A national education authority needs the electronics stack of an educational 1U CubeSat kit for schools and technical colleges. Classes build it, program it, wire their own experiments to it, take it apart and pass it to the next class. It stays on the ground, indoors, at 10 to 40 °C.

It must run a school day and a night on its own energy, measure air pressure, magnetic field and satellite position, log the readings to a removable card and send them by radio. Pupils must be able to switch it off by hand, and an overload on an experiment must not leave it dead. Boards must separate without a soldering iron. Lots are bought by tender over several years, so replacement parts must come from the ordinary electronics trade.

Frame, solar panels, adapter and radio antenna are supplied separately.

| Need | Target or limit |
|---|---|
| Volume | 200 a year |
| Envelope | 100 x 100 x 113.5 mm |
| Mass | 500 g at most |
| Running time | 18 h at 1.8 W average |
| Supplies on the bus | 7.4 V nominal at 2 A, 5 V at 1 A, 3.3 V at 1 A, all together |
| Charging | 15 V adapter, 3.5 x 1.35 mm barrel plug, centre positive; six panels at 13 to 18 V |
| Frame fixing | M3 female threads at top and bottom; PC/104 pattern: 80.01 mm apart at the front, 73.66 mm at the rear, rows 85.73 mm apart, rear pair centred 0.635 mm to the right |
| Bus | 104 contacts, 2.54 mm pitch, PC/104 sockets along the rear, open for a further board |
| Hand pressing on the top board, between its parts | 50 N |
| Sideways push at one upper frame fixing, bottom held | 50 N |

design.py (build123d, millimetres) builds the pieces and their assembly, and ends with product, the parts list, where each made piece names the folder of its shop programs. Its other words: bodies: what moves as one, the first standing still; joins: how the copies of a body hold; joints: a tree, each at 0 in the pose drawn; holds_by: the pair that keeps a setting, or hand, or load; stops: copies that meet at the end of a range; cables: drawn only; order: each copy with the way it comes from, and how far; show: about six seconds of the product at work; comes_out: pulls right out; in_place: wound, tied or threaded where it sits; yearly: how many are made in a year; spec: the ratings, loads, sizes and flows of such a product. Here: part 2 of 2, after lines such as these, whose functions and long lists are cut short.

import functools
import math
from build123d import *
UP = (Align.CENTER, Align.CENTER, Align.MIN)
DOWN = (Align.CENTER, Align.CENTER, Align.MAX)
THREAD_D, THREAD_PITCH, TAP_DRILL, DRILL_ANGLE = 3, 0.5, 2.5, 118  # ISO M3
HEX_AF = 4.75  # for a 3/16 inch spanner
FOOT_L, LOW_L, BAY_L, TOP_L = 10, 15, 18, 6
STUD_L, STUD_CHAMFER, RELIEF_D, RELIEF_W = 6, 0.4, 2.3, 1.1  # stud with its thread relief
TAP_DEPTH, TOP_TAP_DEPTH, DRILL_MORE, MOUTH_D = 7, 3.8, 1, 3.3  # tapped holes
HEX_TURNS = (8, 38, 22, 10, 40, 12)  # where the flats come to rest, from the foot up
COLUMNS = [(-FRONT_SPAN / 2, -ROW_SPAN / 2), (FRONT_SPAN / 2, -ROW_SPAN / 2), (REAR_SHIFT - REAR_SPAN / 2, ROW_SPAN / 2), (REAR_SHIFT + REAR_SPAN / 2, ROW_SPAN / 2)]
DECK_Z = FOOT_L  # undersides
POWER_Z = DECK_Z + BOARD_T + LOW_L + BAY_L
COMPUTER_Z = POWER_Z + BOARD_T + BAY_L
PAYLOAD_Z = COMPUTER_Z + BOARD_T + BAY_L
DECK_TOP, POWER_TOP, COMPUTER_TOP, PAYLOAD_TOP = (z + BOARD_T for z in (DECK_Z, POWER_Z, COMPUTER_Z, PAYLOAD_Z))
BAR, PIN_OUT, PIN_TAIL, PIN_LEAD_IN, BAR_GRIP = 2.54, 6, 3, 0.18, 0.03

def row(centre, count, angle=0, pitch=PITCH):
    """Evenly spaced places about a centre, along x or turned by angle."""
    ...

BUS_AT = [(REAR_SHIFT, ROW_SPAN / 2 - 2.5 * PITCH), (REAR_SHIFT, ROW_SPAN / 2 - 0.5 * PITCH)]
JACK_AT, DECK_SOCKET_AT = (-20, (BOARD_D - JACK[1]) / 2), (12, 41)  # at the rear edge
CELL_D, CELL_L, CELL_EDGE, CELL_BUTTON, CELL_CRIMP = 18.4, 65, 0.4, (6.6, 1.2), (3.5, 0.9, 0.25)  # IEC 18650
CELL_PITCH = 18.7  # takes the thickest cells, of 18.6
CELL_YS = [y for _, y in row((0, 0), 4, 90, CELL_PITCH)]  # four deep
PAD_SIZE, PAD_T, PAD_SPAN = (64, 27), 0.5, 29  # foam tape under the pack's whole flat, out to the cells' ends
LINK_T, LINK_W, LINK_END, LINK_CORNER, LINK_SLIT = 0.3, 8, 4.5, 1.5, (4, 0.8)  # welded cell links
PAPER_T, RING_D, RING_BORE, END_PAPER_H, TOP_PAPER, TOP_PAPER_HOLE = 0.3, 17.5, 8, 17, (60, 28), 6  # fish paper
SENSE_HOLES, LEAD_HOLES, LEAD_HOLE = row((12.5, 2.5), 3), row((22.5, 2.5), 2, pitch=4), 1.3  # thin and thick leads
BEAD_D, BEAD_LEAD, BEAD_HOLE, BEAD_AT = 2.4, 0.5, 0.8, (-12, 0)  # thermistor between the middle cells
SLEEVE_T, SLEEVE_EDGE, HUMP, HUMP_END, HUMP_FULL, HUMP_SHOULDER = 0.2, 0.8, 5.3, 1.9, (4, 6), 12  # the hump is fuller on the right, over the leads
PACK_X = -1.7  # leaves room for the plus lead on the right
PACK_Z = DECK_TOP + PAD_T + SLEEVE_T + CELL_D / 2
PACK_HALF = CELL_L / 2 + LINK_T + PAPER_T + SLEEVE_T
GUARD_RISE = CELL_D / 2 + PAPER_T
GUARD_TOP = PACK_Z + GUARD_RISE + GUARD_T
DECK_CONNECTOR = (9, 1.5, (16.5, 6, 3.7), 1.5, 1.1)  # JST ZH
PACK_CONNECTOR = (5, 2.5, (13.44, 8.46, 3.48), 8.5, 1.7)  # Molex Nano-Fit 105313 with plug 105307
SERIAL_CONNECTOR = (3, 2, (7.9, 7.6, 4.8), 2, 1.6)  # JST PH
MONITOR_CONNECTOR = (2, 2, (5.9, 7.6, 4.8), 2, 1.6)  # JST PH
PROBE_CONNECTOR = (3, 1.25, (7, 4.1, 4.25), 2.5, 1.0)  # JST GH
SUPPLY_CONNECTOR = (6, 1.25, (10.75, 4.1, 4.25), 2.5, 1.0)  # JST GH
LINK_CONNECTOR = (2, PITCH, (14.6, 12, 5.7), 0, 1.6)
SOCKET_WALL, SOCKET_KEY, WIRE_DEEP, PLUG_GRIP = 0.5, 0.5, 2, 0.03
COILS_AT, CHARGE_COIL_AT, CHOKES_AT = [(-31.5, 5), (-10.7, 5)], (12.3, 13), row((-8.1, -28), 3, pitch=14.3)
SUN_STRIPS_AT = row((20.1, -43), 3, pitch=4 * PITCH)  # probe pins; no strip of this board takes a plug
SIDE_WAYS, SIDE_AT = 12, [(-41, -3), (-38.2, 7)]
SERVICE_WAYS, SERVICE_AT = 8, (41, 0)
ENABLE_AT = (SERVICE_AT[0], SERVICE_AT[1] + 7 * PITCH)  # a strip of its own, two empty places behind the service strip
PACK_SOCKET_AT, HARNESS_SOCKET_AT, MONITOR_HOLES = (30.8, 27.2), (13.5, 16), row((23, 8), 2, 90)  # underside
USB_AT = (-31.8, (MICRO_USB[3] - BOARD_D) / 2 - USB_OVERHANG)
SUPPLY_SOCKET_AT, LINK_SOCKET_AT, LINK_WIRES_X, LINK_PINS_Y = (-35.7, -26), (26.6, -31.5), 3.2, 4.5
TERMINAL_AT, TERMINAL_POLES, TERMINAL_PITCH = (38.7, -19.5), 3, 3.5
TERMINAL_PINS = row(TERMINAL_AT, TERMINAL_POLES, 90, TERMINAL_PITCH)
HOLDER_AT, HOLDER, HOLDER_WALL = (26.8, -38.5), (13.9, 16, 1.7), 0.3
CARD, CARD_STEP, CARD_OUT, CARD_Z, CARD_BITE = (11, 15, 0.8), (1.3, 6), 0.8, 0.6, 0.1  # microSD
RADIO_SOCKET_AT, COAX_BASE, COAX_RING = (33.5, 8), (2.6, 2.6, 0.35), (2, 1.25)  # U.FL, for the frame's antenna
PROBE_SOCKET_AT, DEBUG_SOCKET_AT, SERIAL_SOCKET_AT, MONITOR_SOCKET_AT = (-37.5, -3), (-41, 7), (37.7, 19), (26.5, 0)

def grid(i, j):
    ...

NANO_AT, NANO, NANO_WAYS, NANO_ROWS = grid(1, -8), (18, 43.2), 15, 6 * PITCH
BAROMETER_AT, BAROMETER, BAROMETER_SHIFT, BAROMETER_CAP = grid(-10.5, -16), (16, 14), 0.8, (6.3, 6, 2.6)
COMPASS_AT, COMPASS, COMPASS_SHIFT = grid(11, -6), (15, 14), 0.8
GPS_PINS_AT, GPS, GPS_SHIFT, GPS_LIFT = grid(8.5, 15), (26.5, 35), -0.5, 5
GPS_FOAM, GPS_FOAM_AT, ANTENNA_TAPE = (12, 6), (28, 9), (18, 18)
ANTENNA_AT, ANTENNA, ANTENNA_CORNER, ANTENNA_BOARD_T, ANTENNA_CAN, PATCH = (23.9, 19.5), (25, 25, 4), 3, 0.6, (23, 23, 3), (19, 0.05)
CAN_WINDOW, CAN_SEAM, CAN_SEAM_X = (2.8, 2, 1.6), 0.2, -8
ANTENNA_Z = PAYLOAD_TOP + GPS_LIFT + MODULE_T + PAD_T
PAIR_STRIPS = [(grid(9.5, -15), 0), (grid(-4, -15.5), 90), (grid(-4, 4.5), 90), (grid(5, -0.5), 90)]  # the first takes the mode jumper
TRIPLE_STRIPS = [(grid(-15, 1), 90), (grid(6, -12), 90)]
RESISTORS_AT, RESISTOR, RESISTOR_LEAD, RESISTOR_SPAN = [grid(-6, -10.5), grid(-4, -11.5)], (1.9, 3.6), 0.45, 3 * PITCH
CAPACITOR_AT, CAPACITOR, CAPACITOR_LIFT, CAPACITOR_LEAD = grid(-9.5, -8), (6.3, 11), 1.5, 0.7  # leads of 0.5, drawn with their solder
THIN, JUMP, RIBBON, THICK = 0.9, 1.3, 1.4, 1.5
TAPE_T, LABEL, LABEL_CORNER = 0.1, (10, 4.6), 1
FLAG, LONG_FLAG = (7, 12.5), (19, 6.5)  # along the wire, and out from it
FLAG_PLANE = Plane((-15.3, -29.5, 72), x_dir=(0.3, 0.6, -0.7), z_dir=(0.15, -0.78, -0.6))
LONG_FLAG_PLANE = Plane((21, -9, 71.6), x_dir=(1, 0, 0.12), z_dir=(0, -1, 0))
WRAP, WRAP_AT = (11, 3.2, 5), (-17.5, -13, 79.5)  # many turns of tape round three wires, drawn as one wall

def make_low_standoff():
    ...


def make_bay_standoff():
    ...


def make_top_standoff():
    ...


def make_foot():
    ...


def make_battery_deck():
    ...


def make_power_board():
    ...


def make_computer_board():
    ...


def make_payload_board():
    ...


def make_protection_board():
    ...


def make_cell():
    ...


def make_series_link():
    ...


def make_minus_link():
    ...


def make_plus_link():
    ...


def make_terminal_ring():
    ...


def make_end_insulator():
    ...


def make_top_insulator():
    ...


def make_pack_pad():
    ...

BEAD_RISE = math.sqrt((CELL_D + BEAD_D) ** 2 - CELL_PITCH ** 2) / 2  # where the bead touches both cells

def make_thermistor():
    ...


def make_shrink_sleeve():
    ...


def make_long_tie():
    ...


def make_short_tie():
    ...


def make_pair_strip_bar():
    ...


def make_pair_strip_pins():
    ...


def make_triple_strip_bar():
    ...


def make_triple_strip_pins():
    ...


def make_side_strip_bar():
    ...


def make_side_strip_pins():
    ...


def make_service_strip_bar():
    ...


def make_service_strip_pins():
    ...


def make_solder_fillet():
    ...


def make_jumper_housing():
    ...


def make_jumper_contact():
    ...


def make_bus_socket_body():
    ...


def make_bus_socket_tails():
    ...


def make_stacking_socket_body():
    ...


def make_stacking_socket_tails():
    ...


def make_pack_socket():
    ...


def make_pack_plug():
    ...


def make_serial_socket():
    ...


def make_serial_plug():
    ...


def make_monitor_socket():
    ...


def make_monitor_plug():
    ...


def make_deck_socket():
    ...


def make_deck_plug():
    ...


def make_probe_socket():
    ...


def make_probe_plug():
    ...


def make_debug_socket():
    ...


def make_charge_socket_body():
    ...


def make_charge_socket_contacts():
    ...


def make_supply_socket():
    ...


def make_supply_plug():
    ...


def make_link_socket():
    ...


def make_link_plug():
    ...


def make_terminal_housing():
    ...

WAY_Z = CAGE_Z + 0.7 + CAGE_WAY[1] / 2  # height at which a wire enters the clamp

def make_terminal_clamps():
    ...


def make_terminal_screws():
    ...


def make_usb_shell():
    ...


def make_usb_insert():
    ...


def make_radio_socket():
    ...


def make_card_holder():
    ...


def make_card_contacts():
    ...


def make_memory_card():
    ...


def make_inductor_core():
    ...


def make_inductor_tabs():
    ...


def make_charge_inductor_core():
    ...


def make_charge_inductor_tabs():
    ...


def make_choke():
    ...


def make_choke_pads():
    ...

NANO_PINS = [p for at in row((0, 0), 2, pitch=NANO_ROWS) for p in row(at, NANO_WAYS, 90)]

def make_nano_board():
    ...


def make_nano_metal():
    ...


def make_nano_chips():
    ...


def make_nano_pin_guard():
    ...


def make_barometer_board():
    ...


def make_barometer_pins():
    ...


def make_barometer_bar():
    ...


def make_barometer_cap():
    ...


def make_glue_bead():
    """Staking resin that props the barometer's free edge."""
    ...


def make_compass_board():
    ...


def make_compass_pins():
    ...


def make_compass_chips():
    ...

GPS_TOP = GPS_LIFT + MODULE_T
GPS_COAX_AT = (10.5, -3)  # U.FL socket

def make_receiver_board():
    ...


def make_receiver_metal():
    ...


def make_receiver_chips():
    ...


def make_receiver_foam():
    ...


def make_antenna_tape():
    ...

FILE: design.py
def make_antenna_metal():
    top = ANTENNA_CAN[2] + ANTENNA_BOARD_T + ANTENNA[2]
    with BuildPart() as metal:
        Box(*ANTENNA_CAN, align=UP)  # amplifier shield
        fillet(metal.edges().filter_by(Axis.Z), 1)
        with Locations((ANTENNA_CAN[0] / 2, -ANTENNA_CAN[1] / 2, ANTENNA_CAN[2])):  # window at the lead's solder joint
            Box(*CAN_WINDOW, align=(Align.MAX, Align.MIN, Align.MAX), mode=Mode.SUBTRACT)
        with Locations((CAN_SEAM_X, -ANTENNA_CAN[1] / 2, 0)):  # where two folded walls meet
            Box(CAN_SEAM, 2 * CAN_SEAM, ANTENNA_CAN[2], align=UP, mode=Mode.SUBTRACT)
        with Locations((0, 0, top)):  # silver patch
            Box(PATCH[0], PATCH[0], PATCH[1], align=UP)
    return metal.part


def make_antenna_board():
    with BuildPart() as board:
        with BuildSketch(Plane.XY.offset(ANTENNA_CAN[2])):
            RectangleRounded(*ANTENNA[:2], 1)
        extrude(amount=ANTENNA_BOARD_T)
    return board.part


def make_antenna_ceramic():
    with BuildPart() as ceramic:
        with BuildSketch(Plane.XY.offset(ANTENNA_CAN[2] + ANTENNA_BOARD_T)):
            RectangleRounded(*ANTENNA[:2], ANTENNA_CORNER)
        extrude(amount=ANTENNA[2])
        chamfer(ceramic.edges().group_by(Axis.Z)[-1], 0.2)
    return ceramic.part


def make_resistor():
    height, half, bend = RESISTOR[0] / 2, RESISTOR_SPAN / 2, 0.7
    with BuildPart() as resistor:
        with Locations((0, 0, height)):
            Cylinder(height, RESISTOR[1], rotation=(90, 0, 0))
        fillet(resistor.edges().filter_by(GeomType.CIRCLE), 0.6)
        with BuildLine(Plane.YZ):
            FilletPolyline((-half, -PIN_TAIL), (-half, height), (half, height), (half, -PIN_TAIL), radius=bend)
        with BuildSketch(Plane.XY.offset(-PIN_TAIL)):
            with Locations((0, -half)):
                Circle(RESISTOR_LEAD / 2)
        sweep()
    return resistor.part


def make_capacitor():
    with BuildPart() as capacitor:
        with Locations((0, 0, CAPACITOR_LIFT)):
            Cylinder(CAPACITOR[0] / 2, CAPACITOR[1], align=UP)
        fillet(capacitor.edges().filter_by(GeomType.CIRCLE), 0.8)
        with Locations((0, 0, CAPACITOR_LIFT + 1.8)):  # the crimp over its bung
            Torus(CAPACITOR[0] / 2 + 0.4, 0.7, mode=Mode.SUBTRACT)
        with Locations(*[(x, y, CAPACITOR_LIFT) for x, y in row((0, 0), 2)]):
            Cylinder(CAPACITOR_LEAD / 2, CAPACITOR_LIFT + PIN_TAIL - 0.6, align=DOWN)
    return capacitor.part


# ======== Flags and tape, each along x
def flag(size):
    """Clear tape folded round a wire, with a paper label between its two leaves."""
    length, out = size
    with BuildPart() as tape:
        with BuildSketch(Plane.YZ):
            Circle(JUMP / 2 + TAPE_T)
            Rectangle(out, PAPER_T + 2 * TAPE_T, align=(Align.MIN, Align.CENTER))
            Circle(JUMP / 2, mode=Mode.SUBTRACT)
            Rectangle(out, PAPER_T, align=(Align.MIN, Align.CENTER), mode=Mode.SUBTRACT)
        extrude(amount=length / 2, both=True)
    return tape.part


def make_flag_tape():
    return flag(FLAG)


def make_long_flag_tape():
    return flag(LONG_FLAG)


def make_label():
    with BuildPart() as label:
        with BuildSketch():
            RectangleRounded(*LABEL, LABEL_CORNER)
        extrude(amount=PAPER_T)
    return label.part


def make_tape_wrap():
    with BuildPart() as wrap:
        with BuildSketch(Plane.YZ):
            SlotOverall(WRAP[2], WRAP[1], rotation=90)
            SlotOverall(3 * THIN, THIN, rotation=90, mode=Mode.SUBTRACT)
        extrude(amount=WRAP[0] / 2, both=True)
    return wrap.part


# ======== Places
def on(at, z, angle=0):
    return Location((*at, z), (0, 0, angle))


def under(at, z, angle=0):
    return on(at, z, angle) * Rot(0, 180, 0)


def level(z, storey):
    return [on(at, z, HEX_TURNS[storey] + 15 * (k % 2)) for k, at in enumerate(COLUMNS)]


def pack_end(side, reach, y=0):
    """On the pack's left (-1) or right (1) end, with z toward its middle and y up."""
    return PACK * Plane((side * reach, y, 0), x_dir=(0, -side, 0), z_dir=(-side, 0, 0)).location


PACK = Pos(PACK_X, 0, PACK_Z)
CELLS = [pack_end(1 if y < 0 else -1, CELL_L / 2, y) for y in CELL_YS]  # the front pair has its plus on the left
CHARGE_SOCKET = on(JACK_AT, DECK_TOP, 180)
DECK_SOCKETS = [on(DECK_SOCKET_AT, DECK_TOP, 180), under(HARNESS_SOCKET_AT, POWER_Z, 180)]
PACK_SOCKET = under(PACK_SOCKET_AT, POWER_Z, 90)
PROBE_SOCKET = on(PROBE_SOCKET_AT, COMPUTER_TOP, -90)
SERIAL_SOCKET = on(SERIAL_SOCKET_AT, COMPUTER_TOP, 90)
MONITOR_SOCKET = on(MONITOR_SOCKET_AT, COMPUTER_TOP, -90)
SUPPLY_SOCKET = on(SUPPLY_SOCKET_AT, COMPUTER_TOP, -90)
LINK_SOCKET = on(LINK_SOCKET_AT, COMPUTER_TOP)
TERMINAL = on(TERMINAL_AT, COMPUTER_TOP, -90)
CARD_HOLDER = under(HOLDER_AT, COMPUTER_Z)
JUMPERS = [on(ENABLE_AT, POWER_TOP + BAR, 90), on(PAIR_STRIPS[0][0], PAYLOAD_TOP + BAR)]
PAIRS = [on(at, PAYLOAD_TOP, angle) for at, angle in PAIR_STRIPS] + [on(ENABLE_AT, POWER_TOP, 90)]
TRIPLES = [on(at, POWER_TOP) for at in SUN_STRIPS_AT] + [on(at, PAYLOAD_TOP, angle) for at, angle in TRIPLE_STRIPS]
SIDES = [on(at, POWER_TOP, 90) for at in SIDE_AT]
# Solder fillets, each with the pins that it holds; only those at the open front are drawn
POWER_FILLETS = [(under(p, POWER_Z), f"Triple strip pins-{n}") for n, at in enumerate(SUN_STRIPS_AT, 1) for p in row(at, 3)]
PAYLOAD_FILLETS = [(under(p, PAYLOAD_Z), pins) for pins, places in (("Barometer pins-1", row(BAROMETER_AT, 4)), ("Compass pins-1", row(COMPASS_AT, 5)),
    ("Nano metal-1", [(NANO_AT[0] + x, NANO_AT[1] + y) for x, y in NANO_PINS[::NANO_WAYS]])) for p in places]
FILLETS = POWER_FILLETS + PAYLOAD_FILLETS

if __name__ == "__main__":
    foot, low_standoff, bay_standoff, top_standoff = make_foot(), make_low_standoff(), make_bay_standoff(), make_top_standoff()
    cell, ring, end_insulator, pack_pad = make_cell(), make_terminal_ring(), make_end_insulator(), make_pack_pad()
    deck_socket, deck_plug, choke, resistor, label = make_deck_socket(), make_deck_plug(), make_choke(), make_resistor(), make_label()
    bus_socket, bus_tails, stacking_socket, stacking_tails = make_bus_socket_body(), make_bus_socket_tails(), make_stacking_socket_body(), make_stacking_socket_tails()
    pair_bar, pair_pins, triple_bar, triple_pins = make_pair_strip_bar(), make_pair_strip_pins(), make_triple_strip_bar(), make_triple_strip_pins()
    side_bar, side_pins, jumper, jumper_contact = make_side_strip_bar(), make_side_strip_pins(), make_jumper_housing(), make_jumper_contact()
    inductor_core, inductor_tabs, choke_pads, solder_fillet = make_inductor_core(), make_inductor_tabs(), make_choke_pads(), make_solder_fillet()
    assembly = Compound(children=[
        *[place * foot for place in level(0, 0)],  # Foot
        *[place * low_standoff for place in level(DECK_TOP, 1)],  # Low standoff
        *[place * bay_standoff for k, z in enumerate((DECK_TOP + LOW_L, POWER_TOP, COMPUTER_TOP)) for place in level(z, 2 + k)],  # Bay standoff
        *[place * top_standoff for place in level(PAYLOAD_TOP, 5)],  # Top standoff
        Pos(0, 0, DECK_Z) * make_battery_deck(),  # Battery deck-1
        CHARGE_SOCKET * make_charge_socket_body(),  # Charge socket body-1
        CHARGE_SOCKET * make_charge_socket_contacts(),  # Charge socket contacts-1
        *[place * deck_socket for place in DECK_SOCKETS],  # Deck socket
        *[place * deck_plug for place in DECK_SOCKETS],  # Deck plug
        *[on(at, DECK_TOP) * pack_pad for at in row((PACK_X, 0), 2, 90, PAD_SPAN)],  # Pack pad
        *[place * cell for place in CELLS],  # Cell
        *[place * Pos(0, 0, CELL_L - CELL_BUTTON[1]) * ring for place in CELLS],  # Terminal ring
        pack_end(-1, CELL_L / 2 + LINK_T) * make_series_link(),  # Series link-1
        pack_end(1, CELL_L / 2 + LINK_T, -CELL_PITCH) * make_minus_link(),  # Minus link-1
        pack_end(1, CELL_L / 2 + LINK_T, CELL_PITCH) * make_plus_link(),  # Plus link-1
        *[pack_end(side, PACK_HALF - SLEEVE_T) * end_insulator for side in (-1, 1)],  # End insulator
        PACK * Pos(0, 0, CELL_D / 2) * make_top_insulator(),  # Top insulator-1
        PACK * Pos(0, 0, GUARD_RISE) * make_protection_board(),  # Protection board-1
        PACK * on(BEAD_AT, BEAD_RISE) * make_thermistor(),  # Thermistor-1
        PACK_SOCKET * make_pack_socket(),  # Pack socket-1
        PACK_SOCKET * make_pack_plug(),  # Pack plug-1
        PACK * make_shrink_sleeve(),  # Shrink sleeve-1
        on((PACK_X, 0), DECK_Z, 90) * make_long_tie(),  # Long tie-1
        on((PACK_X, CELL_YS[1]), DECK_Z) * make_short_tie(),  # Short tie-1
        Pos(0, 0, POWER_Z) * make_power_board(),  # Power board-1
        *[on(at, POWER_TOP) * bus_socket for at in BUS_AT],  # Bus socket body
        *[on(at, POWER_TOP) * bus_tails for at in BUS_AT],  # Bus socket tails
        *[on(at, POWER_TOP) * inductor_core for at in COILS_AT],  # Inductor core
        *[on(at, POWER_TOP) * inductor_tabs for at in COILS_AT],  # Inductor tabs
        on(CHARGE_COIL_AT, POWER_TOP) * make_charge_inductor_core(),  # Charge inductor core-1
        on(CHARGE_COIL_AT, POWER_TOP) * make_charge_inductor_tabs(),  # Charge inductor tabs-1
        *[under(at, POWER_Z) * choke for at in CHOKES_AT],  # Choke
        *[under(at, POWER_Z) * choke_pads for at in CHOKES_AT],  # Choke pads
        *[place * side_bar for place in SIDES],  # Side strip bar
        *[place * side_pins for place in SIDES],  # Side strip pins
        on(SERVICE_AT, POWER_TOP, 90) * make_service_strip_bar(),  # Service strip bar-1
        on(SERVICE_AT, POWER_TOP, 90) * make_service_strip_pins(),  # Service strip pins-1
        *[place * triple_bar for place in TRIPLES],  # Triple strip bar
        *[place * triple_pins for place in TRIPLES],  # Triple strip pins
        *[place * pair_bar for place in PAIRS],  # Pair strip bar
        *[place * pair_pins for place in PAIRS],  # Pair strip pins
        *[place * jumper for place in JUMPERS],  # Jumper housing
        *[place * jumper_contact for place in JUMPERS],  # Jumper contact
        Pos(0, 0, COMPUTER_Z) * make_computer_board(),  # Computer board-1
        *[on(at, COMPUTER_TOP) * stacking_socket for at in BUS_AT],  # Stacking socket body
        *[on(at, COMPUTER_TOP) * stacking_tails for at in BUS_AT],  # Stacking socket tails
        on(USB_AT, COMPUTER_TOP) * make_usb_shell(),  # USB shell-1
        on(USB_AT, COMPUTER_TOP) * make_usb_insert(),  # USB insert-1
        SUPPLY_SOCKET * make_supply_socket(),  # Supply socket-1
        SUPPLY_SOCKET * make_supply_plug(),  # Supply plug-1
        PROBE_SOCKET * make_probe_socket(),  # Probe socket-1
        PROBE_SOCKET * make_probe_plug(),  # Probe plug-1
        SERIAL_SOCKET * make_serial_socket(),  # Serial socket-1
        SERIAL_SOCKET * make_serial_plug(),  # Serial plug-1
        MONITOR_SOCKET * make_monitor_socket(),  # Monitor socket-1
        MONITOR_SOCKET * make_monitor_plug(),  # Monitor plug-1
        on(DEBUG_SOCKET_AT, COMPUTER_TOP, -90) * make_debug_socket(),  # Debug socket-1
        LINK_SOCKET * make_link_socket(),  # Link socket-1
        LINK_SOCKET * make_link_plug(),  # Link plug-1
        TERMINAL * make_terminal_housing(),  # Terminal housing-1
        TERMINAL * make_terminal_clamps(),  # Terminal clamps-1
        TERMINAL * make_terminal_screws(),  # Terminal screws-1
        on(RADIO_SOCKET_AT, COMPUTER_TOP) * make_radio_socket(),  # Radio socket-1
        CARD_HOLDER * make_card_holder(),  # Card holder-1
        CARD_HOLDER * make_card_contacts(),  # Card contacts-1
        CARD_HOLDER * Pos(0, -HOLDER[1] / 2 - CARD_OUT, CARD_Z) * make_memory_card(),  # Memory card-1
        Pos(0, 0, PAYLOAD_Z) * make_payload_board(),  # Payload board-1
        on(NANO_AT, PAYLOAD_TOP) * make_nano_board(),  # Nano board-1
        on(NANO_AT, PAYLOAD_TOP) * make_nano_metal(),  # Nano metal-1
        on(NANO_AT, PAYLOAD_TOP) * make_nano_chips(),  # Nano chips-1
        on(NANO_AT, PAYLOAD_TOP) * make_nano_pin_guard(),  # Nano pin guard-1
        on(BAROMETER_AT, PAYLOAD_TOP) * make_barometer_board(),  # Barometer board-1
        on(BAROMETER_AT, PAYLOAD_TOP) * make_barometer_pins(),  # Barometer pins-1
        on(BAROMETER_AT, PAYLOAD_TOP) * make_barometer_bar(),  # Barometer bar-1
        on(BAROMETER_AT, PAYLOAD_TOP) * make_barometer_cap(),  # Barometer cap-1
        on(BAROMETER_AT, PAYLOAD_TOP) * make_glue_bead(),  # Glue bead-1
        on(COMPASS_AT, PAYLOAD_TOP) * make_compass_board(),  # Compass board-1
        on(COMPASS_AT, PAYLOAD_TOP) * make_compass_pins(),  # Compass pins-1
        on(COMPASS_AT, PAYLOAD_TOP) * make_compass_chips(),  # Compass chips-1
        on(GPS_PINS_AT, PAYLOAD_TOP) * make_receiver_board(),  # Receiver board-1
        on(GPS_PINS_AT, PAYLOAD_TOP) * make_receiver_metal(),  # Receiver metal-1
        on(GPS_PINS_AT, PAYLOAD_TOP) * make_receiver_chips(),  # Receiver chips-1
        on(GPS_FOAM_AT, PAYLOAD_TOP) * make_receiver_foam(),  # Receiver foam-1
        on(ANTENNA_AT, ANTENNA_Z - PAD_T) * make_antenna_tape(),  # Antenna tape-1
        on(ANTENNA_AT, ANTENNA_Z) * make_antenna_metal(),  # Antenna metal-1
        on(ANTENNA_AT, ANTENNA_Z) * make_antenna_board(),  # Antenna board-1
        on(ANTENNA_AT, ANTENNA_Z) * make_antenna_ceramic(),  # Antenna ceramic-1
        *[on(at, PAYLOAD_TOP) * resistor for at in RESISTORS_AT],  # Resistor
        under(CAPACITOR_AT, PAYLOAD_Z) * make_capacitor(),  # Capacitor-1
        *[place * solder_fillet for place, _ in FILLETS],  # Solder fillet
        FLAG_PLANE.location * make_flag_tape(),  # Flag tape-1
        LONG_FLAG_PLANE.location * make_long_flag_tape(),  # Long flag tape-1
        FLAG_PLANE.location * on((0, FLAG[1] - LABEL[0] / 2 - 0.5), -PAPER_T / 2, 90) * label,  # Label-1
        LONG_FLAG_PLANE.location * on((0.5, 1 + LABEL[1] / 2), -PAPER_T / 2) * label,  # Label-2
        Pos(WRAP_AT) * make_tape_wrap(),  # Tape wrap-1
    ])


# ======== Wiring
# Supply rails:
#   pack, 7.4 V 6.8 Ah (cut off at 5.8 V, 8.5 V and about 5.5 A; each pair of cells is bled above 4.2 V): its 10 A fuse, red and black leads of AWG 20
#     to the 8 A pack plug at the right edge, then the power board's 7 A fuse. With all three rails at their rating it gives 3.3 A at 7.4 V and 3.6 A at 6.2 V
#   charge, 0.4 A: a 15 V adapter in the deck's barrel socket, or the frame's six panels at 13 to 18 V on the deck's side holes, each behind its own diode;
#     red and black wires of the deck harness to the charger, which holds the pack at 8.4 V, with the stack on or off
#   battery rail 2 A, 5 V 1 A and 3.3 V 1 A: behind the main switch, each through a resettable fuse (2.6, 1.5 and 1.5 A) and a choke to the bus.
#     An overload opens the rail's resettable fuse or the pack's cut-off, and both come back by themselves; the two one-shot fuses lie above them
#   payload 5 V 0.3 A and 3.3 V 0.1 A: through resettable fuses (0.5 and 0.35 A) and the two red, yellow and black triples of the supply plug; the yellows carry signals
#   clock, 3 V 3 uA: coin cell on the computer board
# Inputs:
#   thermistor and cell taps: three thin wires of the pack plug, to the charger, the voltage monitor and the service strip;
#     the monitor's divider hangs on the middle tap only for a reading, while the controller raises contact 13 of the front bus socket
#   six sun sensors: deck harness, each through 47 k to a monitor channel of its own
#   current and voltage monitors: I2C 0, orange and yellow pair to the monitor plug
#   compass: I2C 0, purple and blue pair to the terminal block; its interrupt, red wire to the third pole
#   barometer: I2C 1, white and grey pair to the link plug
#   navigation receiver: its serial output to the Nano; its own switched 3.3 V feed, red arch to the serial plug; antenna, coaxial lead
#   Nano: serial link on D8 and D9, rear white and grey pair to the serial plug
#   probe strip: third triple, to the probe plug; the fourth brings the same port to the free grid
# Programs: by the micro-USB socket, which carries data only, with the boot and reset buttons; or by the debug socket. Buttons and debug socket are at the left edge.
# Radio: it sends only with the frame's antenna in the coaxial socket; frame, panels, adapter and that antenna are no part of the stack.
# Stop: the main switch, a transistor on the power board, parts the pack from converters and bus when the enable jumper is pulled,
#   or one of the frame's two deployment switches is pressed (last wire of the deck harness). Pulling the pack plug frees the pack altogether.
#   It also opens when the pack falls under 6.2 V, and closes from 7 V, so a flat pack charges with no load on it and the stack starts again by itself.
RISE, FALL, LEFT, RIGHT, REAR, FRONT = (0, 0, 1), (0, 0, -1), (-1, 0, 0), (1, 0, 0), (0, 1, 0), (0, -1, 0)


def wire(d, colour, leaves, points, enters):
    """One wire through its points, with the directions in which it leaves the first and enters the last."""
    spots = [Vector(p) for p in points]
    ways = [Vector(leaves), *((b - a).normalized() + (c - b).normalized() for a, b, c in zip(spots, spots[1:], spots[2:])), Vector(enters)]
    return {"d": d, "finish": f"{colour} plastic", "through": [["stack", tuple(p), tuple(w.normalized())] for p, w in zip(spots, ways)]}


def bundle(d, colours, leaves, starts, course, ends, enters):
    """Wires side by side; course lists the middle of the bundle and the step from one wire to the next."""
    steps = [k - (len(colours) - 1) / 2 for k in range(len(colours))]
    return [wire(d, colour, leaves, [a, *(Vector(p) + Vector(step) * k for p, step in course), b], enters) for colour, k, a, b in zip(colours, steps, starts, ends)]


def ways_of(place, connector, shift=0):
    """Where the wires seat in a plug."""
    ways, pitch, size, out, _ = connector
    return [(place * Pos(x, WIRE_DEEP - size[1] / 2 - out, size[2] / 2)).position for x, _ in row((shift, 0), ways, pitch=pitch)]


def on_guard(hole):
    return (PACK_X + hole[0], hole[1], GUARD_TOP)


def below(i, j):
    return (*grid(i, j), PAYLOAD_Z)


def above(i, j):
    return (*grid(i, j), PAYLOAD_TOP)


RED, YELLOW, BLACK, ORANGE, BLUE, PURPLE, GREEN, WHITE, GREY = "#c8242b", "#d9b013", "#1c1c1e", "#f2602c", "#17509e", "#3f2a82", "#1f6b3c", "#d9dbe6", "#85868c"
TRIPLE, SENSE = (YELLOW, RED, BLACK), ("#3f86c8", WHITE, BLUE)
HARNESS = ("#7a1c24", BLUE, GREY, GREEN, YELLOW, BLACK, RED, GREEN, YELLOW)
PACK_WAYS, PROBE_WAYS = ways_of(PACK_SOCKET, PACK_CONNECTOR)[::-1], ways_of(PROBE_SOCKET, PROBE_CONNECTOR)
SERIAL_WAYS, MONITOR_WAYS = ways_of(SERIAL_SOCKET, SERIAL_CONNECTOR), ways_of(MONITOR_SOCKET, MONITOR_CONNECTOR)
SUPPLY_WAYS, LINK_WAYS = ways_of(SUPPLY_SOCKET, SUPPLY_CONNECTOR), ways_of(LINK_SOCKET, LINK_CONNECTOR, LINK_WIRES_X)
POLES = [(x, y, COMPUTER_TOP + WAY_Z) for x, y in TERMINAL_PINS]
FLAG_ENDS = [FLAG_PLANE.from_local_coords((s * FLAG[0] / 2, 0, 0)) for s in (-1, 0, 1)]
LONG_FLAG_ENDS = [LONG_FLAG_PLANE.from_local_coords((s * LONG_FLAG[0] / 2, 0, 0)) for s in (-1, -0.7, 0.7, 1)]
WRAP_ENDS = [(Vector(WRAP_AT) + (s * WRAP[0] / 2, 0, 0), (0, 0, -THIN)) for s in (-1, -0.6, 0.6, 1)]
COAX_SOCKET = (GPS_PINS_AT[0] + GPS_COAX_AT[0], GPS_PINS_AT[1] + GPS_COAX_AT[1], PAYLOAD_TOP + GPS_TOP + 1.6)

# Holes of the payload board that take wires, as (column, row) of its grid
FEED_5V, FEED_3V3 = [(-3, -6), (-3, -5), (-3, -4)], [(-9, -1), (-8, -1), (-7, -1)]
PROBE_FEED, PROBE_LINK_FROM, PROBE_LINK_TO = [(-12, 3), (-12, 2), (-12, 1)], [(-15, 6), (-15, 5), (-15, 4)], [(-7, 4), (-7, 3), (-7, 2)]
SERIAL, COMPASS_BUS, COMPASS_READY, BAROMETER_DATA, GPS_FEED = [(-3, 3), (-3, 4)], [(11, -7), (12, -7)], (-7, 0), (-10, -14), (4, 1)
TOP_LINKS = [((-15, -14), (-13, -9)), ((-4, -8), (-3, -2)), ((-3, -8), (-4, -1)), ((-4, -6), (-3, 1))]

cables = [
    *bundle(THIN, HARNESS, REAR, ways_of(DECK_SOCKETS[0], DECK_CONNECTOR)[::-1], [((12.1, 46.9, 14.1), (1.5, 0, 0)), ((12.8, 49.2, 17.5), (1.4, 0, 0.1)),
        ((15.9, 47.3, 26.3), (1.4, 0.2, 0)), ((22.8, 43.4, 33), (1.5, 0, 0)), ((27, 38.4, 38), (1.4, 0, 0)), ((25, 33, 40), (1.4, -0.3, 0)),
        ((18, 27.5, 40.8), (1.4, -0.4, 0)), ((14, 23, 42.5), (1.5, -0.1, 0))], ways_of(DECK_SOCKETS[1], DECK_CONNECTOR), FRONT),
    *bundle(THIN, SENSE, (0.1, 0.8, 0.3), [on_guard(h) for h in SENSE_HOLES], [((12.1, 9.1, 33.4), (2.2, -0.1, -0.2)), ((16.4, 18.1, 33.6), (1.6, -0.4, -0.2)),
        ((24, 25.9, 32.7), (0.4, -1, 0)), ((30.3, 31.1, 32.9), (0.5, -0.9, 0.1)), ((34.4, 34.1, 37.2), (0.8, -0.8, 0)), ((38, 36.5, 40.5), (0.6, -0.8, -0.4)),
        ((44.7, 38.8, 42.4), (0, -1.5, -0.6)), ((48.2, 35, 43), (0.4, -1.9, -1.1)), ((46.2, 30.5, 43.3), (-0.2, -2.6, -0.5))], PACK_WAYS[:1:-1], LEFT),
    wire(THICK, BLACK, (0, 0.9, 0.5), [on_guard(LEAD_HOLES[0]), (19.3, 10.9, 32.9), (21.7, 20.5, 33.9), (29.5, 26.1, 33), (32.6, 30.9, 32.6), (34.6, 36.9, 36.4),
        (38.8, 39.2, 39.8), (46.1, 37.3, 40.6), (49.1, 30.8, 40.5), (46.7, 26, 41.8), PACK_WAYS[1]], LEFT),
    wire(THICK, RED, (0.1, 0.8, 0.3), [on_guard(LEAD_HOLES[1]), (23.4, 9.8, 33.4), (23.9, 18.4, 32.2), (23.4, 24.1, 31.4), (19, 37.6, 31.7), (20.7, 44.8, 18.4),
        (30.9, 41, 14), (35.7, 37.6, 19.5), (36.1, 36.9, 27), (38.1, 37.3, 34.7), (43.4, 36, 38), (48.7, 29.5, 38.9), (47.3, 24.4, 41.2), PACK_WAYS[0]], LEFT),
    wire(JUMP, ORANGE, LEFT, [MONITOR_WAYS[1], (17.1, -0.3, 67.9), (6.3, 2.3, 67.1), (1.2, -3.8, 67.9), (4.1, -8.8, 69.5), *LONG_FLAG_ENDS, (37, -9, 73.5), (44, -7, 69.5),
        (48, -3, 61.5), (48, 0, 53.5), (46, 3, 45), (40, 6, 40.4), (29, 6.7, 40.1), (*MONITOR_HOLES[0], POWER_Z)], (-0.3, 0, 1)),
    wire(JUMP, YELLOW, LEFT, [MONITOR_WAYS[0], (17.7, 1.9, 68), (9.4, 2, 69), (7.3, -2.9, 71.7), (12.5, -7.1, 73.9), (30, -7.1, 74.2), (37, -7.7, 74.5), (44, -5.5, 70),
        (47.8, -1.5, 61.5), (47.8, 1.5, 53.5), (46, 4.5, 45), (40, 7.5, 40.1), (29, 9, 39.7), (*MONITOR_HOLES[1], POWER_Z)], (-0.3, 0, 1)),
    wire(RIBBON, WHITE, (-0.4, 0, -1), [(*grid(-10, -16), PAYLOAD_TOP - PIN_OUT), (-25.4, -41, 75.5), (-23, -42, 71), (-18, -43, 68.2), (-12, -43.5, 67.4),
        (-4, -43, 68.6), (5, -43, 70), (13, -44, 70.5), (19.5, -47, 68.8), (25.5, -46, 66.9), (28.5, -41, 67.8), (28.5, -38, 68.6), LINK_WAYS[0]], REAR),
    wire(RIBBON, GREY, FALL, [below(*BAROMETER_DATA), (-25, -37.5, 76), (-22.5, -40, 71.5), (-17.5, -41.8, 69), (-12, -42, 68.4), (-4, -42, 69.8),
        (5, -42, 71.2), (13, -42, 71.8), (20, -45, 70), (27.5, -45.5, 68), (31, -41, 68.3), (31.1, -37.5, 68.6), LINK_WAYS[1]], REAR),

    wire(JUMP, PURPLE, (-0.8, -0.8, -1.2), [below(*COMPASS_BUS[0]), (26.3, -19.8, 80), (22.2, -22.7, 77.8), (17.2, -25.4, 79.1), (12.5, -28.6, 81), (8.8, -29.7, 81.8),
        (2.8, -27.5, 81.8), (-4.7, -29.4, 80.8), (-8, -33.4, 81.2), (-13.7, -36.5, 81.6), (-16.9, -35.9, 79), (-17.2, -33.8, 76.1), *FLAG_ENDS, (-11.9, -24.3, 68.3),
        (-3, -21, 68.7), (12, -22, 68.2), (30, -23, 68.8), POLES[0]], RIGHT),
    wire(JUMP, BLUE, (-0.6, 0, -1), [below(*COMPASS_BUS[1]), (27, -18.1, 80.3), (21.5, -20, 79.4), (16, -25, 80.7), (12.5, -26.6, 80.9), (9, -26.7, 80.8),
        (3, -26.7, 80.4), (-4.4, -26.7, 79.3), (-12.5, -27, 78), (-16, -25, 74), (-13.5, -20.5, 70), (-5, -18.5, 69), (7, -19, 68), (15, -19.3, 69.2),
        (30, -19.5, 68.8), POLES[1]], RIGHT),
    wire(JUMP, RED, FALL, [below(*COMPASS_READY), (-17, -1, 75), (-12, -2, 70.5), (-3, -2, 70.5), (3, -6, 73.5), (6, -11, 74), (10, -15, 71), (16, -16, 68.4),
        (30, -16, 68.8), POLES[2]], RIGHT),
    wire(JUMP, RED, (0.9, 0.2, -0.4), [below(*GPS_FEED), (16, 3.8, 82.3), (23.4, 5.1, 82.5), (31.2, 5.9, 81.7), (36.2, 5.9, 78.7), (39.3, 5.6, 75.1), (44.7, 6.4, 70.7),
        (47.6, 11.8, 69.4), (46, 15.6, 68.7), SERIAL_WAYS[0]], LEFT),
    *bundle(RIBBON, (WHITE, GREY), (0.8, 0.2, -0.5), [below(*h) for h in SERIAL], [((2, 12.1, 79.8), (-0.1, 0.5, -1.6)), ((11, 19.1, 77.8), (0, 0, -1.5)),
        ((19, 24, 76.9), (0, 0, -1.5)), ((25.9, 28.2, 73.1), (0, -0.6, -1.5)), ((32.6, 32, 69.5), (-0.1, -1.4, -0.7)), ((44.6, 34.4, 67.4), (-0.2, -1.3, -0.9)),
        ((48.8, 27, 68.2), (0.1, 1.6, -2.1)), ((46.8, 21.7, 68.2), (0.1, 2, -0.8))], SERIAL_WAYS[1:], LEFT),
    *bundle(THIN, TRIPLE, LEFT, SUPPLY_WAYS[2::-1], [((-41.7, -24.1, 67.9), (-0.5, 1.2, 0)), ((-44.8, -21.7, 69.8), (0.5, 0.5, -0.5)),
        ((-43.7, -19, 72.5), (0.2, 0.6, -1)), ((-37.3, -16.7, 73.3), (0.7, 0.5, -0.9)), ((-33, -15.5, 77.2), (0.5, 0.5, -1.9)),
        ((-28.5, -13, 77.5), (0.1, -1, -2)), *WRAP_ENDS, ((-8.3, -13, 80.6), (0.3, 1.1, -0.5))], [below(*h) for h in FEED_5V], (0.2, 0, 1.2)),
    *bundle(THIN, TRIPLE, LEFT, SUPPLY_WAYS[:2:-1], [((-41, -27.9, 68), (0.5, 1.1, 0.2)), ((-44.1, -30, 69.8), (0, 1.2, 2)),
        ((-42.8, -34.4, 71.6), (0.6, 1.3, 3.1)), ((-37.8, -36.3, 71.4), (-0.5, 0.6, 1)), ((-33.2, -32.5, 70), (0, 0.9, 0.4)), ((-28.5, -30, 68.1), (0, 1, -0.3)),
        ((-23, -26.5, 69), (-0.5, 0.9, 0)), ((-18.6, -20, 72.5), (-0.7, 0, 0.7)), ((-19, -11, 74.5), (-1, 0, 0)), ((-19.6, -4, 78), (-1.6, 0, 0))],
        [below(*h) for h in FEED_3V3[::-1]], RISE),
    *bundle(THIN, TRIPLE, (-0.4, -0.4, -0.8), [below(*h) for h in PROBE_FEED], [((-33.5, 1, 78.5), (0, -1.3, 0)), ((-36.1, -3.3, 74.5), (0.8, -0.7, 0.1)),
        ((-35.4, -8, 70.5), (0.6, 0, 1.1)), ((-37.6, -12, 68.1), (0.1, 0, 1.2)), ((-43.6, -11.7, 67.7), (0, 1, 0.6)), ((-45.9, -7.2, 67.7), (1, -0.6, 0.3)),
        ((-43.5, -3.7, 67.9), (-0.1, -1.4, 0))], PROBE_WAYS, RIGHT),
    *bundle(THIN, TRIPLE, (0, -0.7, -1), [below(*h) for h in PROBE_LINK_FROM],
        [((-35.5, 9.5, 81.3), (0, -1.2, -0.6)), ((-29.7, 9.5, 80.9), (0, -0.5, -0.9)), ((-22, 8, 81.3), (0, -1.3, -0.3))], [below(*h) for h in PROBE_LINK_TO], (1, 0, 1)),
    wire(1, BLACK, (0.5, 0.6, 1), [above(*TOP_LINKS[0][0]), (-35, -30.5, 87), above(*TOP_LINKS[0][1])], (0.5, 1, -0.5)),
    wire(JUMP, PURPLE, (0, 0.8, 1), [above(*TOP_LINKS[1][0]), (-7.5, -12.5, 88), above(*TOP_LINKS[1][1])], (0, 0.8, -1)),
    wire(JUMP, ORANGE, (-0.1, 0.5, 1), [above(*TOP_LINKS[2][0]), (-7.2, -12, 89.5), above(*TOP_LINKS[2][1])], (0, 0.5, -1)),
    wire(JUMP, YELLOW, (0, 0.2, 1), [above(*TOP_LINKS[3][0]), (-7.6, -6.5, 91.3), above(*TOP_LINKS[3][1])], (0, 0.2, -1)),
    wire(1.1, WHITE, (0.7, 1, 0), [(ANTENNA_AT[0] + ANTENNA_CAN[0] / 2, 11, ANTENNA_Z + 1.3), (37, 17, 93.8), (37, 29, 93.8), COAX_SOCKET], (-1, 0.8, 0)),
]


# ======== Product
def made(folder, material, finish):
    return {"folder": folder, "material": material, "finish": finish}


def thread(male, start, end):
    return {"male": male, "d": THREAD_D, "pitch": THREAD_PITCH, "from": [0, 0, start], "to": [0, 0, end]}


def bought(name, material, finish, grams, **more):
    return {"bought": name, "material": material, "finish": finish, "grams": grams, **more}


def male_female(length, tapped, grams):
    name = f"male-female hexagon standoff M{THREAD_D} x {length} + {STUD_L}, {HEX_AF} across flats, brass"
    return bought(name, "brass", "brass", grams, threads=[thread(True, -RELIEF_W, -STUD_L), thread(False, length, length - tapped)])


def jst(piece, family, connector, amps, grams):
    ways, pitch = connector[:2]
    return {f"{piece} socket": bought(f"JST {family} socket, {ways} ways, {pitch} mm pitch, side entry, {amps} A", "PA66", "#efe6cf plastic", grams[0]),
        f"{piece} plug": bought(f"JST {family} plug, {ways} ways, with crimp contacts, {amps} A", "PA66", "#efe6cf plastic", grams[1])}


def strip(piece, count):
    name = f"snap-off pin strip, {count} pins at 2.54 mm, 3 A"
    return {f"{piece} bar": bought(name, "PBT", "black plastic", 0.02 * count), f"{piece} pins": bought(name, "brass", "gold", 0.04 * count)}


def copies(piece, numbers):
    return [f"{piece}-{n}" for n in numbers]


def unit(name, parts, number=1):
    return [f"{name} {part}-{number}" for part in parts.split(", ")]


def put(names, way=RISE, travel=15):
    return {"put": [names] if isinstance(names, str) else names, "from": way, "travel": travel}


def soldered(board, *names):
    return [[name, f"{board}-1", "solder"] for name in names]


BUS = "PC/104 elevated socket 2x26, 2.54 mm pitch, 13.6 mm high, 3 A"
STACKING = "PC/104 stack-through socket 2x26, 2.54 mm pitch, 13.6 mm high, 12.2 mm tails, 3 A"
SHUNT, USB, BLOCK, SLOT = "jumper 2.54 mm, open top, 3 A", "micro-USB B socket Molex 105017-0001", "terminal block, 3 poles, pcb 3.5 mm, 130 V, 8 A", "microSD card holder, push-push"
INDUCTOR, CHARGE_INDUCTOR = "moulded inductor 22 uH 3 A, 8 x 8 x 4.5", "moulded inductor 22 uH 5 A, 12.5 x 12.5 x 6.5"
BARREL = "DC barrel socket for a 3.5 x 1.35 plug, surface mount, 18 V 5 A"
FILTER = "shielded choke 2.2 uH 5 A, 8 x 8 x 5.5"
NANO_UNIT, BAROMETER_UNIT, COMPASS_UNIT = "Arduino Nano module 5 V, with pins", "barometer module BMP280, I2C, 3.3 V, with pins", "compass module HMC5883L, I2C, 3.3 V, with pins"
RECEIVER_UNIT, ANTENNA_UNIT = "navigation receiver module NEO-6M, 3 to 5 V, with pins", "active ceramic patch antenna 25 x 25 x 4, 1575 MHz"
FOUR = range(1, 5)
FILLET_COPIES = copies("Solder fillet", range(1, len(FILLETS) + 1))

product = {
    "name": "Educational CubeSat kit, 1U electronics stack",
    "yearly": 200,
    "pieces": {
        "Foot": bought(f"hexagon standoff M{THREAD_D} x {FOOT_L}, female-female, {HEX_AF} across flats, nickel-plated brass", "brass", "nickel", 1.1,
            threads=[thread(False, FOOT_L, 0)]),
        "Low standoff": male_female(LOW_L, TAP_DEPTH, 2.3),
        "Bay standoff": male_female(BAY_L, TAP_DEPTH, 2.8),
        "Top standoff": male_female(TOP_L, TOP_TAP_DEPTH, 1),
        "Battery deck": made("battery_deck", "FR4", "green"),
        "Power board": made("power_board", "FR4", "blue"),
        "Computer board": made("computer_board", "FR4", "blue"),
        "Payload board": made("payload_board", "FR4", "green"),
        "Protection board": made("protection_board", "FR4", "green"),
        "Series link": made("series_link", "steel DC01", "nickel"),  # the three links are cut from strip that is bought nickel plated
        "Minus link": made("minus_link", "steel DC01", "nickel"),
        "Plus link": made("plus_link", "steel DC01", "nickel"),
        "Terminal ring": made("terminal_ring", "card", "#4f7f6a card"),  # rings and insulators are self-adhesive fish paper
        "End insulator": made("end_insulator", "card", "#4f7f6a card"),
        "Top insulator": made("top_insulator", "card", "#4f7f6a card"),
        "Pack pad": made("pack_pad", "foam", "black foam"),
        "Receiver foam": made("receiver_foam", "foam", "black foam"),
        "Antenna tape": made("antenna_tape", "foam", "black foam"),
        "Label": made("label", "card", "white card"),
        "Cell": bought("lithium-ion cell 18650, 3.7 V 3.4 Ah", "nickel-plated steel", "#96d2fa plastic", 48),
        "Thermistor": bought("NTC thermistor 10 k, coated bead", "epoxy", "black plastic", 0.1),
        "Shrink sleeve": bought("heat-shrink tube PVC, 110 mm laid flat, 0.2 mm wall", "PVC", "#1259d6 plastic", 3.4, flexible=True),
        "Long tie": bought("cable tie 4.8 x 250 mm, 220 N, across the cells", "PA66", "black plastic", 1.6, flexible=True),
        "Short tie": bought("cable tie 4.8 x 250 mm, 220 N, along the cells", "PA66", "black plastic", 1.6, flexible=True),
        "Pack socket": bought("Molex Nano-Fit socket 105313, 5 ways, 2.5 mm pitch, side entry, 8 A", "LCP", "black plastic", 0.7),
        "Pack plug": bought("Molex Nano-Fit plug 105307, 5 ways, with latch and crimp contacts for AWG 20 to 26, 8 A", "PA66", "black plastic", 0.9),
        **jst("Serial", "PH", SERIAL_CONNECTOR, 2, (0.25, 0.25)),
        **jst("Monitor", "PH", MONITOR_CONNECTOR, 2, (0.2, 0.15)),
        **jst("Deck", "ZH", DECK_CONNECTOR, 1, (0.35, 0.3)),
        **jst("Supply", "GH", SUPPLY_CONNECTOR, 1, (0.25, 0.2)),
        **jst("Probe", "GH", PROBE_CONNECTOR, 1, (0.15, 0.1)),
        "Debug socket": bought("JST GH socket, 5 ways, 1.25 mm pitch, side entry, 1 A", "PA66", "#efe6cf plastic", 0.2),
        "Charge socket body": bought(BARREL, "PA6T", "black plastic", 0.4),
        "Charge socket contacts": bought(BARREL, "brass", "nickel", 0.1),
        "Link socket": bought("shrouded socket, 2.54 mm pitch, side entry, 2 ways fitted, 3 A", "PBT", "#3a3b42 plastic", 0.6),
        "Link plug": bought("keyed plug, 2.54 mm pitch, 2 crimp contacts, 3 A", "PBT", "#3a3b42 plastic", 0.7),
        "Bus socket body": bought(BUS, "PBT", "black plastic", 7.2),
        "Bus socket tails": bought(BUS, "phosphor bronze", "gold", 0.53),
        "Stacking socket body": bought(STACKING, "PBT", "black plastic", 7.2),
        "Stacking socket tails": bought(STACKING, "phosphor bronze", "gold", 2.25),
        **strip("Pair strip", 2),
        **strip("Triple strip", 3),
        **strip("Side strip", SIDE_WAYS),
        **strip("Service strip", SERVICE_WAYS),
        "Jumper housing": bought(SHUNT, "PBT", "black plastic", 0.06),
        "Jumper contact": bought(SHUNT, "phosphor bronze", "gold", 0.06),
        "Inductor core": bought(INDUCTOR, "iron powder", "#4a4f3c plastic", 1.5),  # all cores are powder bound in resin and insulate
        "Inductor tabs": bought(INDUCTOR, "copper", "tin", 0.02),
        "Charge inductor core": bought(CHARGE_INDUCTOR, "iron powder", "#3d3f47 plastic", 5.5),
        "Charge inductor tabs": bought(CHARGE_INDUCTOR, "copper", "tin", 0.04),
        "Choke": bought(FILTER, "iron powder", "#4d4148 plastic", 1.9),
        "Choke pads": bought(FILTER, "copper", "tin", 0.05),
        "USB shell": bought(USB, "stainless steel", "nickel", 0.2),
        "USB insert": bought(USB, "LCP", "black plastic", 0.06),
        "Terminal housing": bought(BLOCK, "PA66", "#4c8a58 plastic", 0.45),
        "Terminal clamps": bought(BLOCK, "brass", "tin", 0.7),
        "Terminal screws": bought(BLOCK, "steel", "zinc steel", 0.33),
        "Radio socket": bought("U.FL coaxial socket, 50 ohm", "phosphor bronze", "gold", 0.02),
        "Card holder": bought(SLOT, "LCP", "dark grey plastic", 0.45),
        "Card contacts": bought(SLOT, "phosphor bronze", "gold", 0.014, flexible=True),
        "Memory card": bought("microSD card 8 GB", "epoxy", "black plastic", 0.25),
        "Nano board": bought(NANO_UNIT, "FR4", "#5d7f96 plastic", 2.6),
        "Nano metal": bought(NANO_UNIT, "brass", "tin", 2.2),
        "Nano chips": bought(NANO_UNIT, "epoxy", "black plastic", 1.3),
        "Nano pin guard": bought(NANO_UNIT, "PBT", "#e3c21c plastic", 0.07),
        "Barometer board": bought(BAROMETER_UNIT, "FR4", "#7f9aa6 plastic", 0.75),
        "Barometer pins": bought(BAROMETER_UNIT, "brass", "tin", 0.18),
        "Barometer bar": bought(BAROMETER_UNIT, "PBT", "black plastic", 0.08),
        "Barometer cap": bought(BAROMETER_UNIT, "epoxy", "#9a7448 plastic", 0.15),
        "Glue bead": bought("staking resin, clear", "epoxy resin", "clear", 0.09),
        "Compass board": bought(COMPASS_UNIT, "FR4", "#55656b plastic", 0.7),
        "Compass pins": bought(COMPASS_UNIT, "brass", "tin", 0.22),
        "Compass chips": bought(COMPASS_UNIT, "epoxy", "black plastic", 0.13),
        "Receiver board": bought(RECEIVER_UNIT, "FR4", "#55656b plastic", 3.2),
        "Receiver metal": bought(RECEIVER_UNIT, "brass", "tin", 2.2),
        "Receiver chips": bought(RECEIVER_UNIT, "epoxy", "black plastic", 0.2),
        "Antenna metal": bought(ANTENNA_UNIT, "steel", "tin", 1.8),
        "Antenna board": bought(ANTENNA_UNIT, "FR4", "#8fb39a plastic", 0.7),
        "Antenna ceramic": bought(ANTENNA_UNIT, "ceramic", "#ecd178 plastic", 9.5),
        "Resistor": bought("metal film resistor 4k7 0.25 W", "ceramic", "#5f9cc4 plastic", 0.1),
        "Capacitor": bought("electrolytic capacitor 220 uF 16 V, 6.3 x 11", "aluminium", "#2b2b30 plastic", 0.5),
        "Solder fillet": bought("solder, tin-silver-copper", "tin", "tin", 0.005),
        "Flag tape": bought("clear adhesive tape, 7 mm wide", "PET", "clear", 0.03, flexible=True),
        "Long flag tape": bought("clear adhesive tape, 19 mm wide", "PET", "clear", 0.04, flexible=True),
        "Tape wrap": bought("polyimide tape, 11 mm wide", "polyimide", "#5c4614 plastic", 0.18, flexible=True),
    },
    "bodies": {"stack": [], "enable jumper": unit("Jumper", "housing, contact", 1), "mode jumper": unit("Jumper", "housing, contact", 2), "card": ["Memory card-1"]},
    "joins": [
        *[[f"Cell-{n}", "Series link-1", "weld"] for n in FOUR],  # spot welds
        *[[f"Cell-{n}", "Minus link-1" if n < 3 else "Plus link-1", "weld"] for n in FOUR],
        *[[f"Terminal ring-{n}", f"Cell-{n}", "glue"] for n in FOUR],  # paper and foam are self-adhesive
        ["End insulator-1", "Series link-1", "glue"], ["End insulator-2", "Minus link-1", "glue"], ["End insulator-2", "Plus link-1", "glue"],
        ["Top insulator-1", "Protection board-1", "glue"],
        *[[pad, other, "glue"] for pad in copies("Pack pad", (1, 2)) for other in ("Battery deck-1", "Shrink sleeve-1")],
        *soldered("Protection board", "Series link-1", "Minus link-1", "Plus link-1", "Thermistor-1"),
        *soldered("Battery deck", "Charge socket contacts-1", "Deck socket-1"),
        *soldered("Power board", "Pack socket-1", "Deck socket-2", *copies("Bus socket tails", (1, 2)), *copies("Inductor tabs", (1, 2)), "Charge inductor tabs-1",
            *copies("Choke pads", (1, 2, 3)), *copies("Side strip pins", (1, 2)), "Service strip pins-1", "Pair strip pins-5", *copies("Triple strip pins", (1, 2, 3))),
        *soldered("Computer board", *copies("Stacking socket tails", (1, 2)), "USB shell-1", "Supply socket-1", "Link socket-1", "Terminal clamps-1",
            "Probe socket-1", "Serial socket-1", "Monitor socket-1", "Debug socket-1", "Radio socket-1", "Card holder-1"),
        *soldered("Payload board", "Nano metal-1", "Barometer pins-1", "Compass pins-1", "Receiver metal-1", *copies("Pair strip pins", FOUR),
            *copies("Triple strip pins", (4, 5)), *copies("Resistor", (1, 2)), "Capacitor-1"),
        *[[f"Solder fillet-{n}", pins, "solder"] for n, (_, pins) in enumerate(FILLETS, 1)],
        ["Pack plug-1", "Pack socket-1", "snap"],
        # The other plugs are held by their contact springs and the lock ramps of their housings, and pull out by hand
        *[[f"{kind} plug-{n}", f"{kind} socket-{n}", "press"] for kind, n in (("Deck", 1), ("Deck", 2), ("Supply", 1), ("Link", 1),
            ("Probe", 1), ("Serial", 1), ("Monitor", 1))],
        *[[f"{kind} strip bar-{n}", f"{kind} strip pins-{n}", "press"] for kind, places in (("Pair", PAIRS), ("Triple", TRIPLES), ("Side", SIDES), ("Service", [SERVICE_AT]))
            for n in range(1, len(places) + 1)],
        ["Nano pin guard-1", "Nano metal-1", "press"], ["Barometer cap-1", "Barometer board-1", "glue"], ["Antenna ceramic-1", "Antenna board-1", "glue"],
        ["Glue bead-1", "Payload board-1", "glue"], ["Glue bead-1", "Barometer board-1", "glue"],
        ["Receiver foam-1", "Payload board-1", "glue"], ["Receiver foam-1", "Receiver board-1", "glue"],
        ["Antenna tape-1", "Receiver board-1", "glue"], ["Antenna tape-1", "Antenna metal-1", "glue"],
        ["Label-1", "Flag tape-1", "glue"], ["Label-2", "Long flag tape-1", "glue"],  # flags and wrap also stick to their wires
    ],
    "joints": [
        # Off its pins, the enable jumper is taken out to the right, under the computer board
        {"name": "enable", "type": "slide", "on": "stack", "moves": "enable jumper", "at": JUMPERS[0].position, "axis": RISE, "range": [0, PIN_OUT],
            "comes_out": True, "holds_by": ["Jumper contact-1", "Pair strip pins-5"]},
        {"name": "mode", "type": "slide", "on": "stack", "moves": "mode jumper", "at": JUMPERS[1].position, "axis": RISE, "range": [0, PIN_OUT],
            "comes_out": True, "holds_by": ["Jumper contact-2", "Pair strip pins-1"]},
        # The holder's own latch keeps the card; pushed in a little further, it lets go and springs it out
        {"name": "card", "type": "slide", "on": "stack", "moves": "card", "at": CARD_HOLDER.position, "axis": FRONT, "range": [0, CARD[1]], "comes_out": True,
            "holds_by": ["Memory card-1", "Card contacts-1"]},
    ],
    "stops": [
        {"joint": "enable", "at": 0, "between": ["Jumper housing-1", "Pair strip bar-5"]},
        {"joint": "mode", "at": 0, "between": ["Jumper housing-2", "Pair strip bar-1"]},
        {"joint": "card", "at": 0, "between": ["Memory card-1", "Card holder-1"]},
    ],
    "cables": cables,
    "order": [
        # Each lead is soldered to its board on the bench; on the stack, leads are only plugged in or clamped
        {"group": "deck", "steps": [put("Battery deck-1"), put(unit("Charge socket", "body, contacts")), put("Deck socket-1")]},
        {"group": "protection", "steps": [put("Protection board-1"), put("Top insulator-1", FALL), put("Thermistor-1", FALL)]},
        {"group": "pack", "steps": [
            *[put(name, travel=25) for name in copies("Cell", FOUR)],
            put(copies("Terminal ring", (1, 2)), LEFT), put(copies("Terminal ring", (3, 4)), RIGHT),
            put("@protection"), put("Series link-1", LEFT), put(["Minus link-1", "Plus link-1"], RIGHT),
            put("End insulator-1", LEFT), put("End insulator-2", RIGHT),
            {"put": ["Shrink sleeve-1"], "in_place": "threaded"},  # slid over the cells while wide, then shrunk with hot air
        ]},
        {"group": "power", "steps": [
            put("Power board-1"), put(["Pack socket-1", "Deck socket-2"], FALL), *[put([f"Choke-{n}", f"Choke pads-{n}"], FALL) for n in (1, 2, 3)],
            *[put(unit("Inductor", "core, tabs", n)) for n in (1, 2)], put(unit("Charge inductor", "core, tabs")),
            *[put(unit("Bus socket", "body, tails", n), travel=20) for n in (1, 2)],
            *[put(unit("Side strip", "bar, pins", n)) for n in (1, 2)], *[put(unit("Triple strip", "bar, pins", n)) for n in (1, 2, 3)],
            put(unit("Service strip", "bar, pins")), put(unit("Pair strip", "bar, pins", 5)),
            {"put": FILLET_COPIES[:len(POWER_FILLETS)], "in_place": "poured"}, put("Deck plug-2", REAR, 6),
        ]},
        {"group": "computer", "steps": [
            put("Computer board-1"), put(unit("Card", "holder, contacts"), FALL), put(unit("USB", "shell, insert")),
            put(["Supply socket-1", "Link socket-1", "Radio socket-1", "Probe socket-1", "Serial socket-1", "Monitor socket-1", "Debug socket-1"]),
            put(unit("Terminal", "housing, clamps, screws")),
            *[put(unit("Stacking socket", "body, tails", n), travel=30) for n in (1, 2)],
        ]},
        {"group": "antenna", "steps": [put(unit("Antenna", "metal, board, ceramic")), put("Antenna tape-1", FALL)]},
        {"group": "payload", "steps": [
            put("Payload board-1"), put(copies("Resistor", (1, 2))), put("Capacitor-1", FALL),
            *[put(unit("Pair strip", "bar, pins", n)) for n in FOUR], *[put(unit("Triple strip", "bar, pins", n)) for n in (4, 5)],
            put(unit("Nano", "board, metal, chips, pin guard")), put(unit("Barometer", "board, pins, bar, cap")), {"put": ["Glue bead-1"], "in_place": "poured"},
            put(unit("Compass", "board, pins, chips")), put("Receiver foam-1"), put(unit("Receiver", "board, metal, chips")),
            {"put": FILLET_COPIES[len(POWER_FILLETS):], "in_place": "poured"}, put("@antenna"),
        ]},
        put(copies("Foot", FOUR)), put("@deck"), put(copies("Low standoff", FOUR)),
        put(copies("Pack pad", (1, 2))), put("@pack", travel=30),
        {"put": ["Long tie-1"], "in_place": "threaded"},  # through the deck's slots, then pulled snug and cut flush
        {"put": ["Short tie-1"], "in_place": "threaded"},  # likewise, over the long one
        put(copies("Bay standoff", FOUR)),
        put("@power"), put(copies("Bay standoff", range(5, 9))), put("Deck plug-1", REAR),
        put("@computer"), put(copies("Bay standoff", range(9, 13))), put("Monitor plug-1", LEFT, 10),
        {"put": ["Flag tape-1", "Long flag tape-1", "Tape wrap-1"], "in_place": "wound"},
        put("Label-1", FLAG_PLANE.y_dir, 12), put("Label-2", LONG_FLAG_PLANE.y_dir, 8),  # laid in before the tape is folded shut
        put("@payload"), put(copies("Top standoff", FOUR)),
        put(["Supply plug-1", "Probe plug-1"], LEFT), put("Serial plug-1", RIGHT), put("Link plug-1", FRONT, 25),
        put(unit("Jumper", "housing, contact", 2)), put("Memory card-1", FRONT, 20),
        put("Pack plug-1", RIGHT),  # no current flows before this step
        {"put": unit("Jumper", "housing, contact", 1), "path": [(0, 0, PIN_OUT + 1), (15, 0, 0)]},
    ],
    "show": [
        {"move": {"enable": PIN_OUT}, "seconds": 0.8},
        {"move": {"card": CARD[1], "mode": PIN_OUT}, "seconds": 1.2},
        {"move": {"card": 0, "mode": 0}, "seconds": 1.2},
        {"move": {"enable": 0}, "seconds": 0.8},
        {"light": True, "seconds": 2},
    ],
    "spec": {
        "size": [None, 96, 100],
        "grams": 456,
        "volts": 7.4, "watts": 1.8, "run_hours": 18,  # as asked; 85 % of 50 Wh gives 23.8 h
        "mates": [["Top standoff-1", "M3"], ["Foot-1", "M3"]],
        "loads": [  # a hand that presses on the top board, and one that pushes a column
            {"on": "Payload board-1", "newtons": 50, "way": FALL, "at": (-10, 20, PAYLOAD_TOP)},
            {"on": "Top standoff-1", "newtons": 50, "way": RIGHT, "at": (*COLUMNS[0], PAYLOAD_TOP + TOP_L / 2)},
        ],
    },
}
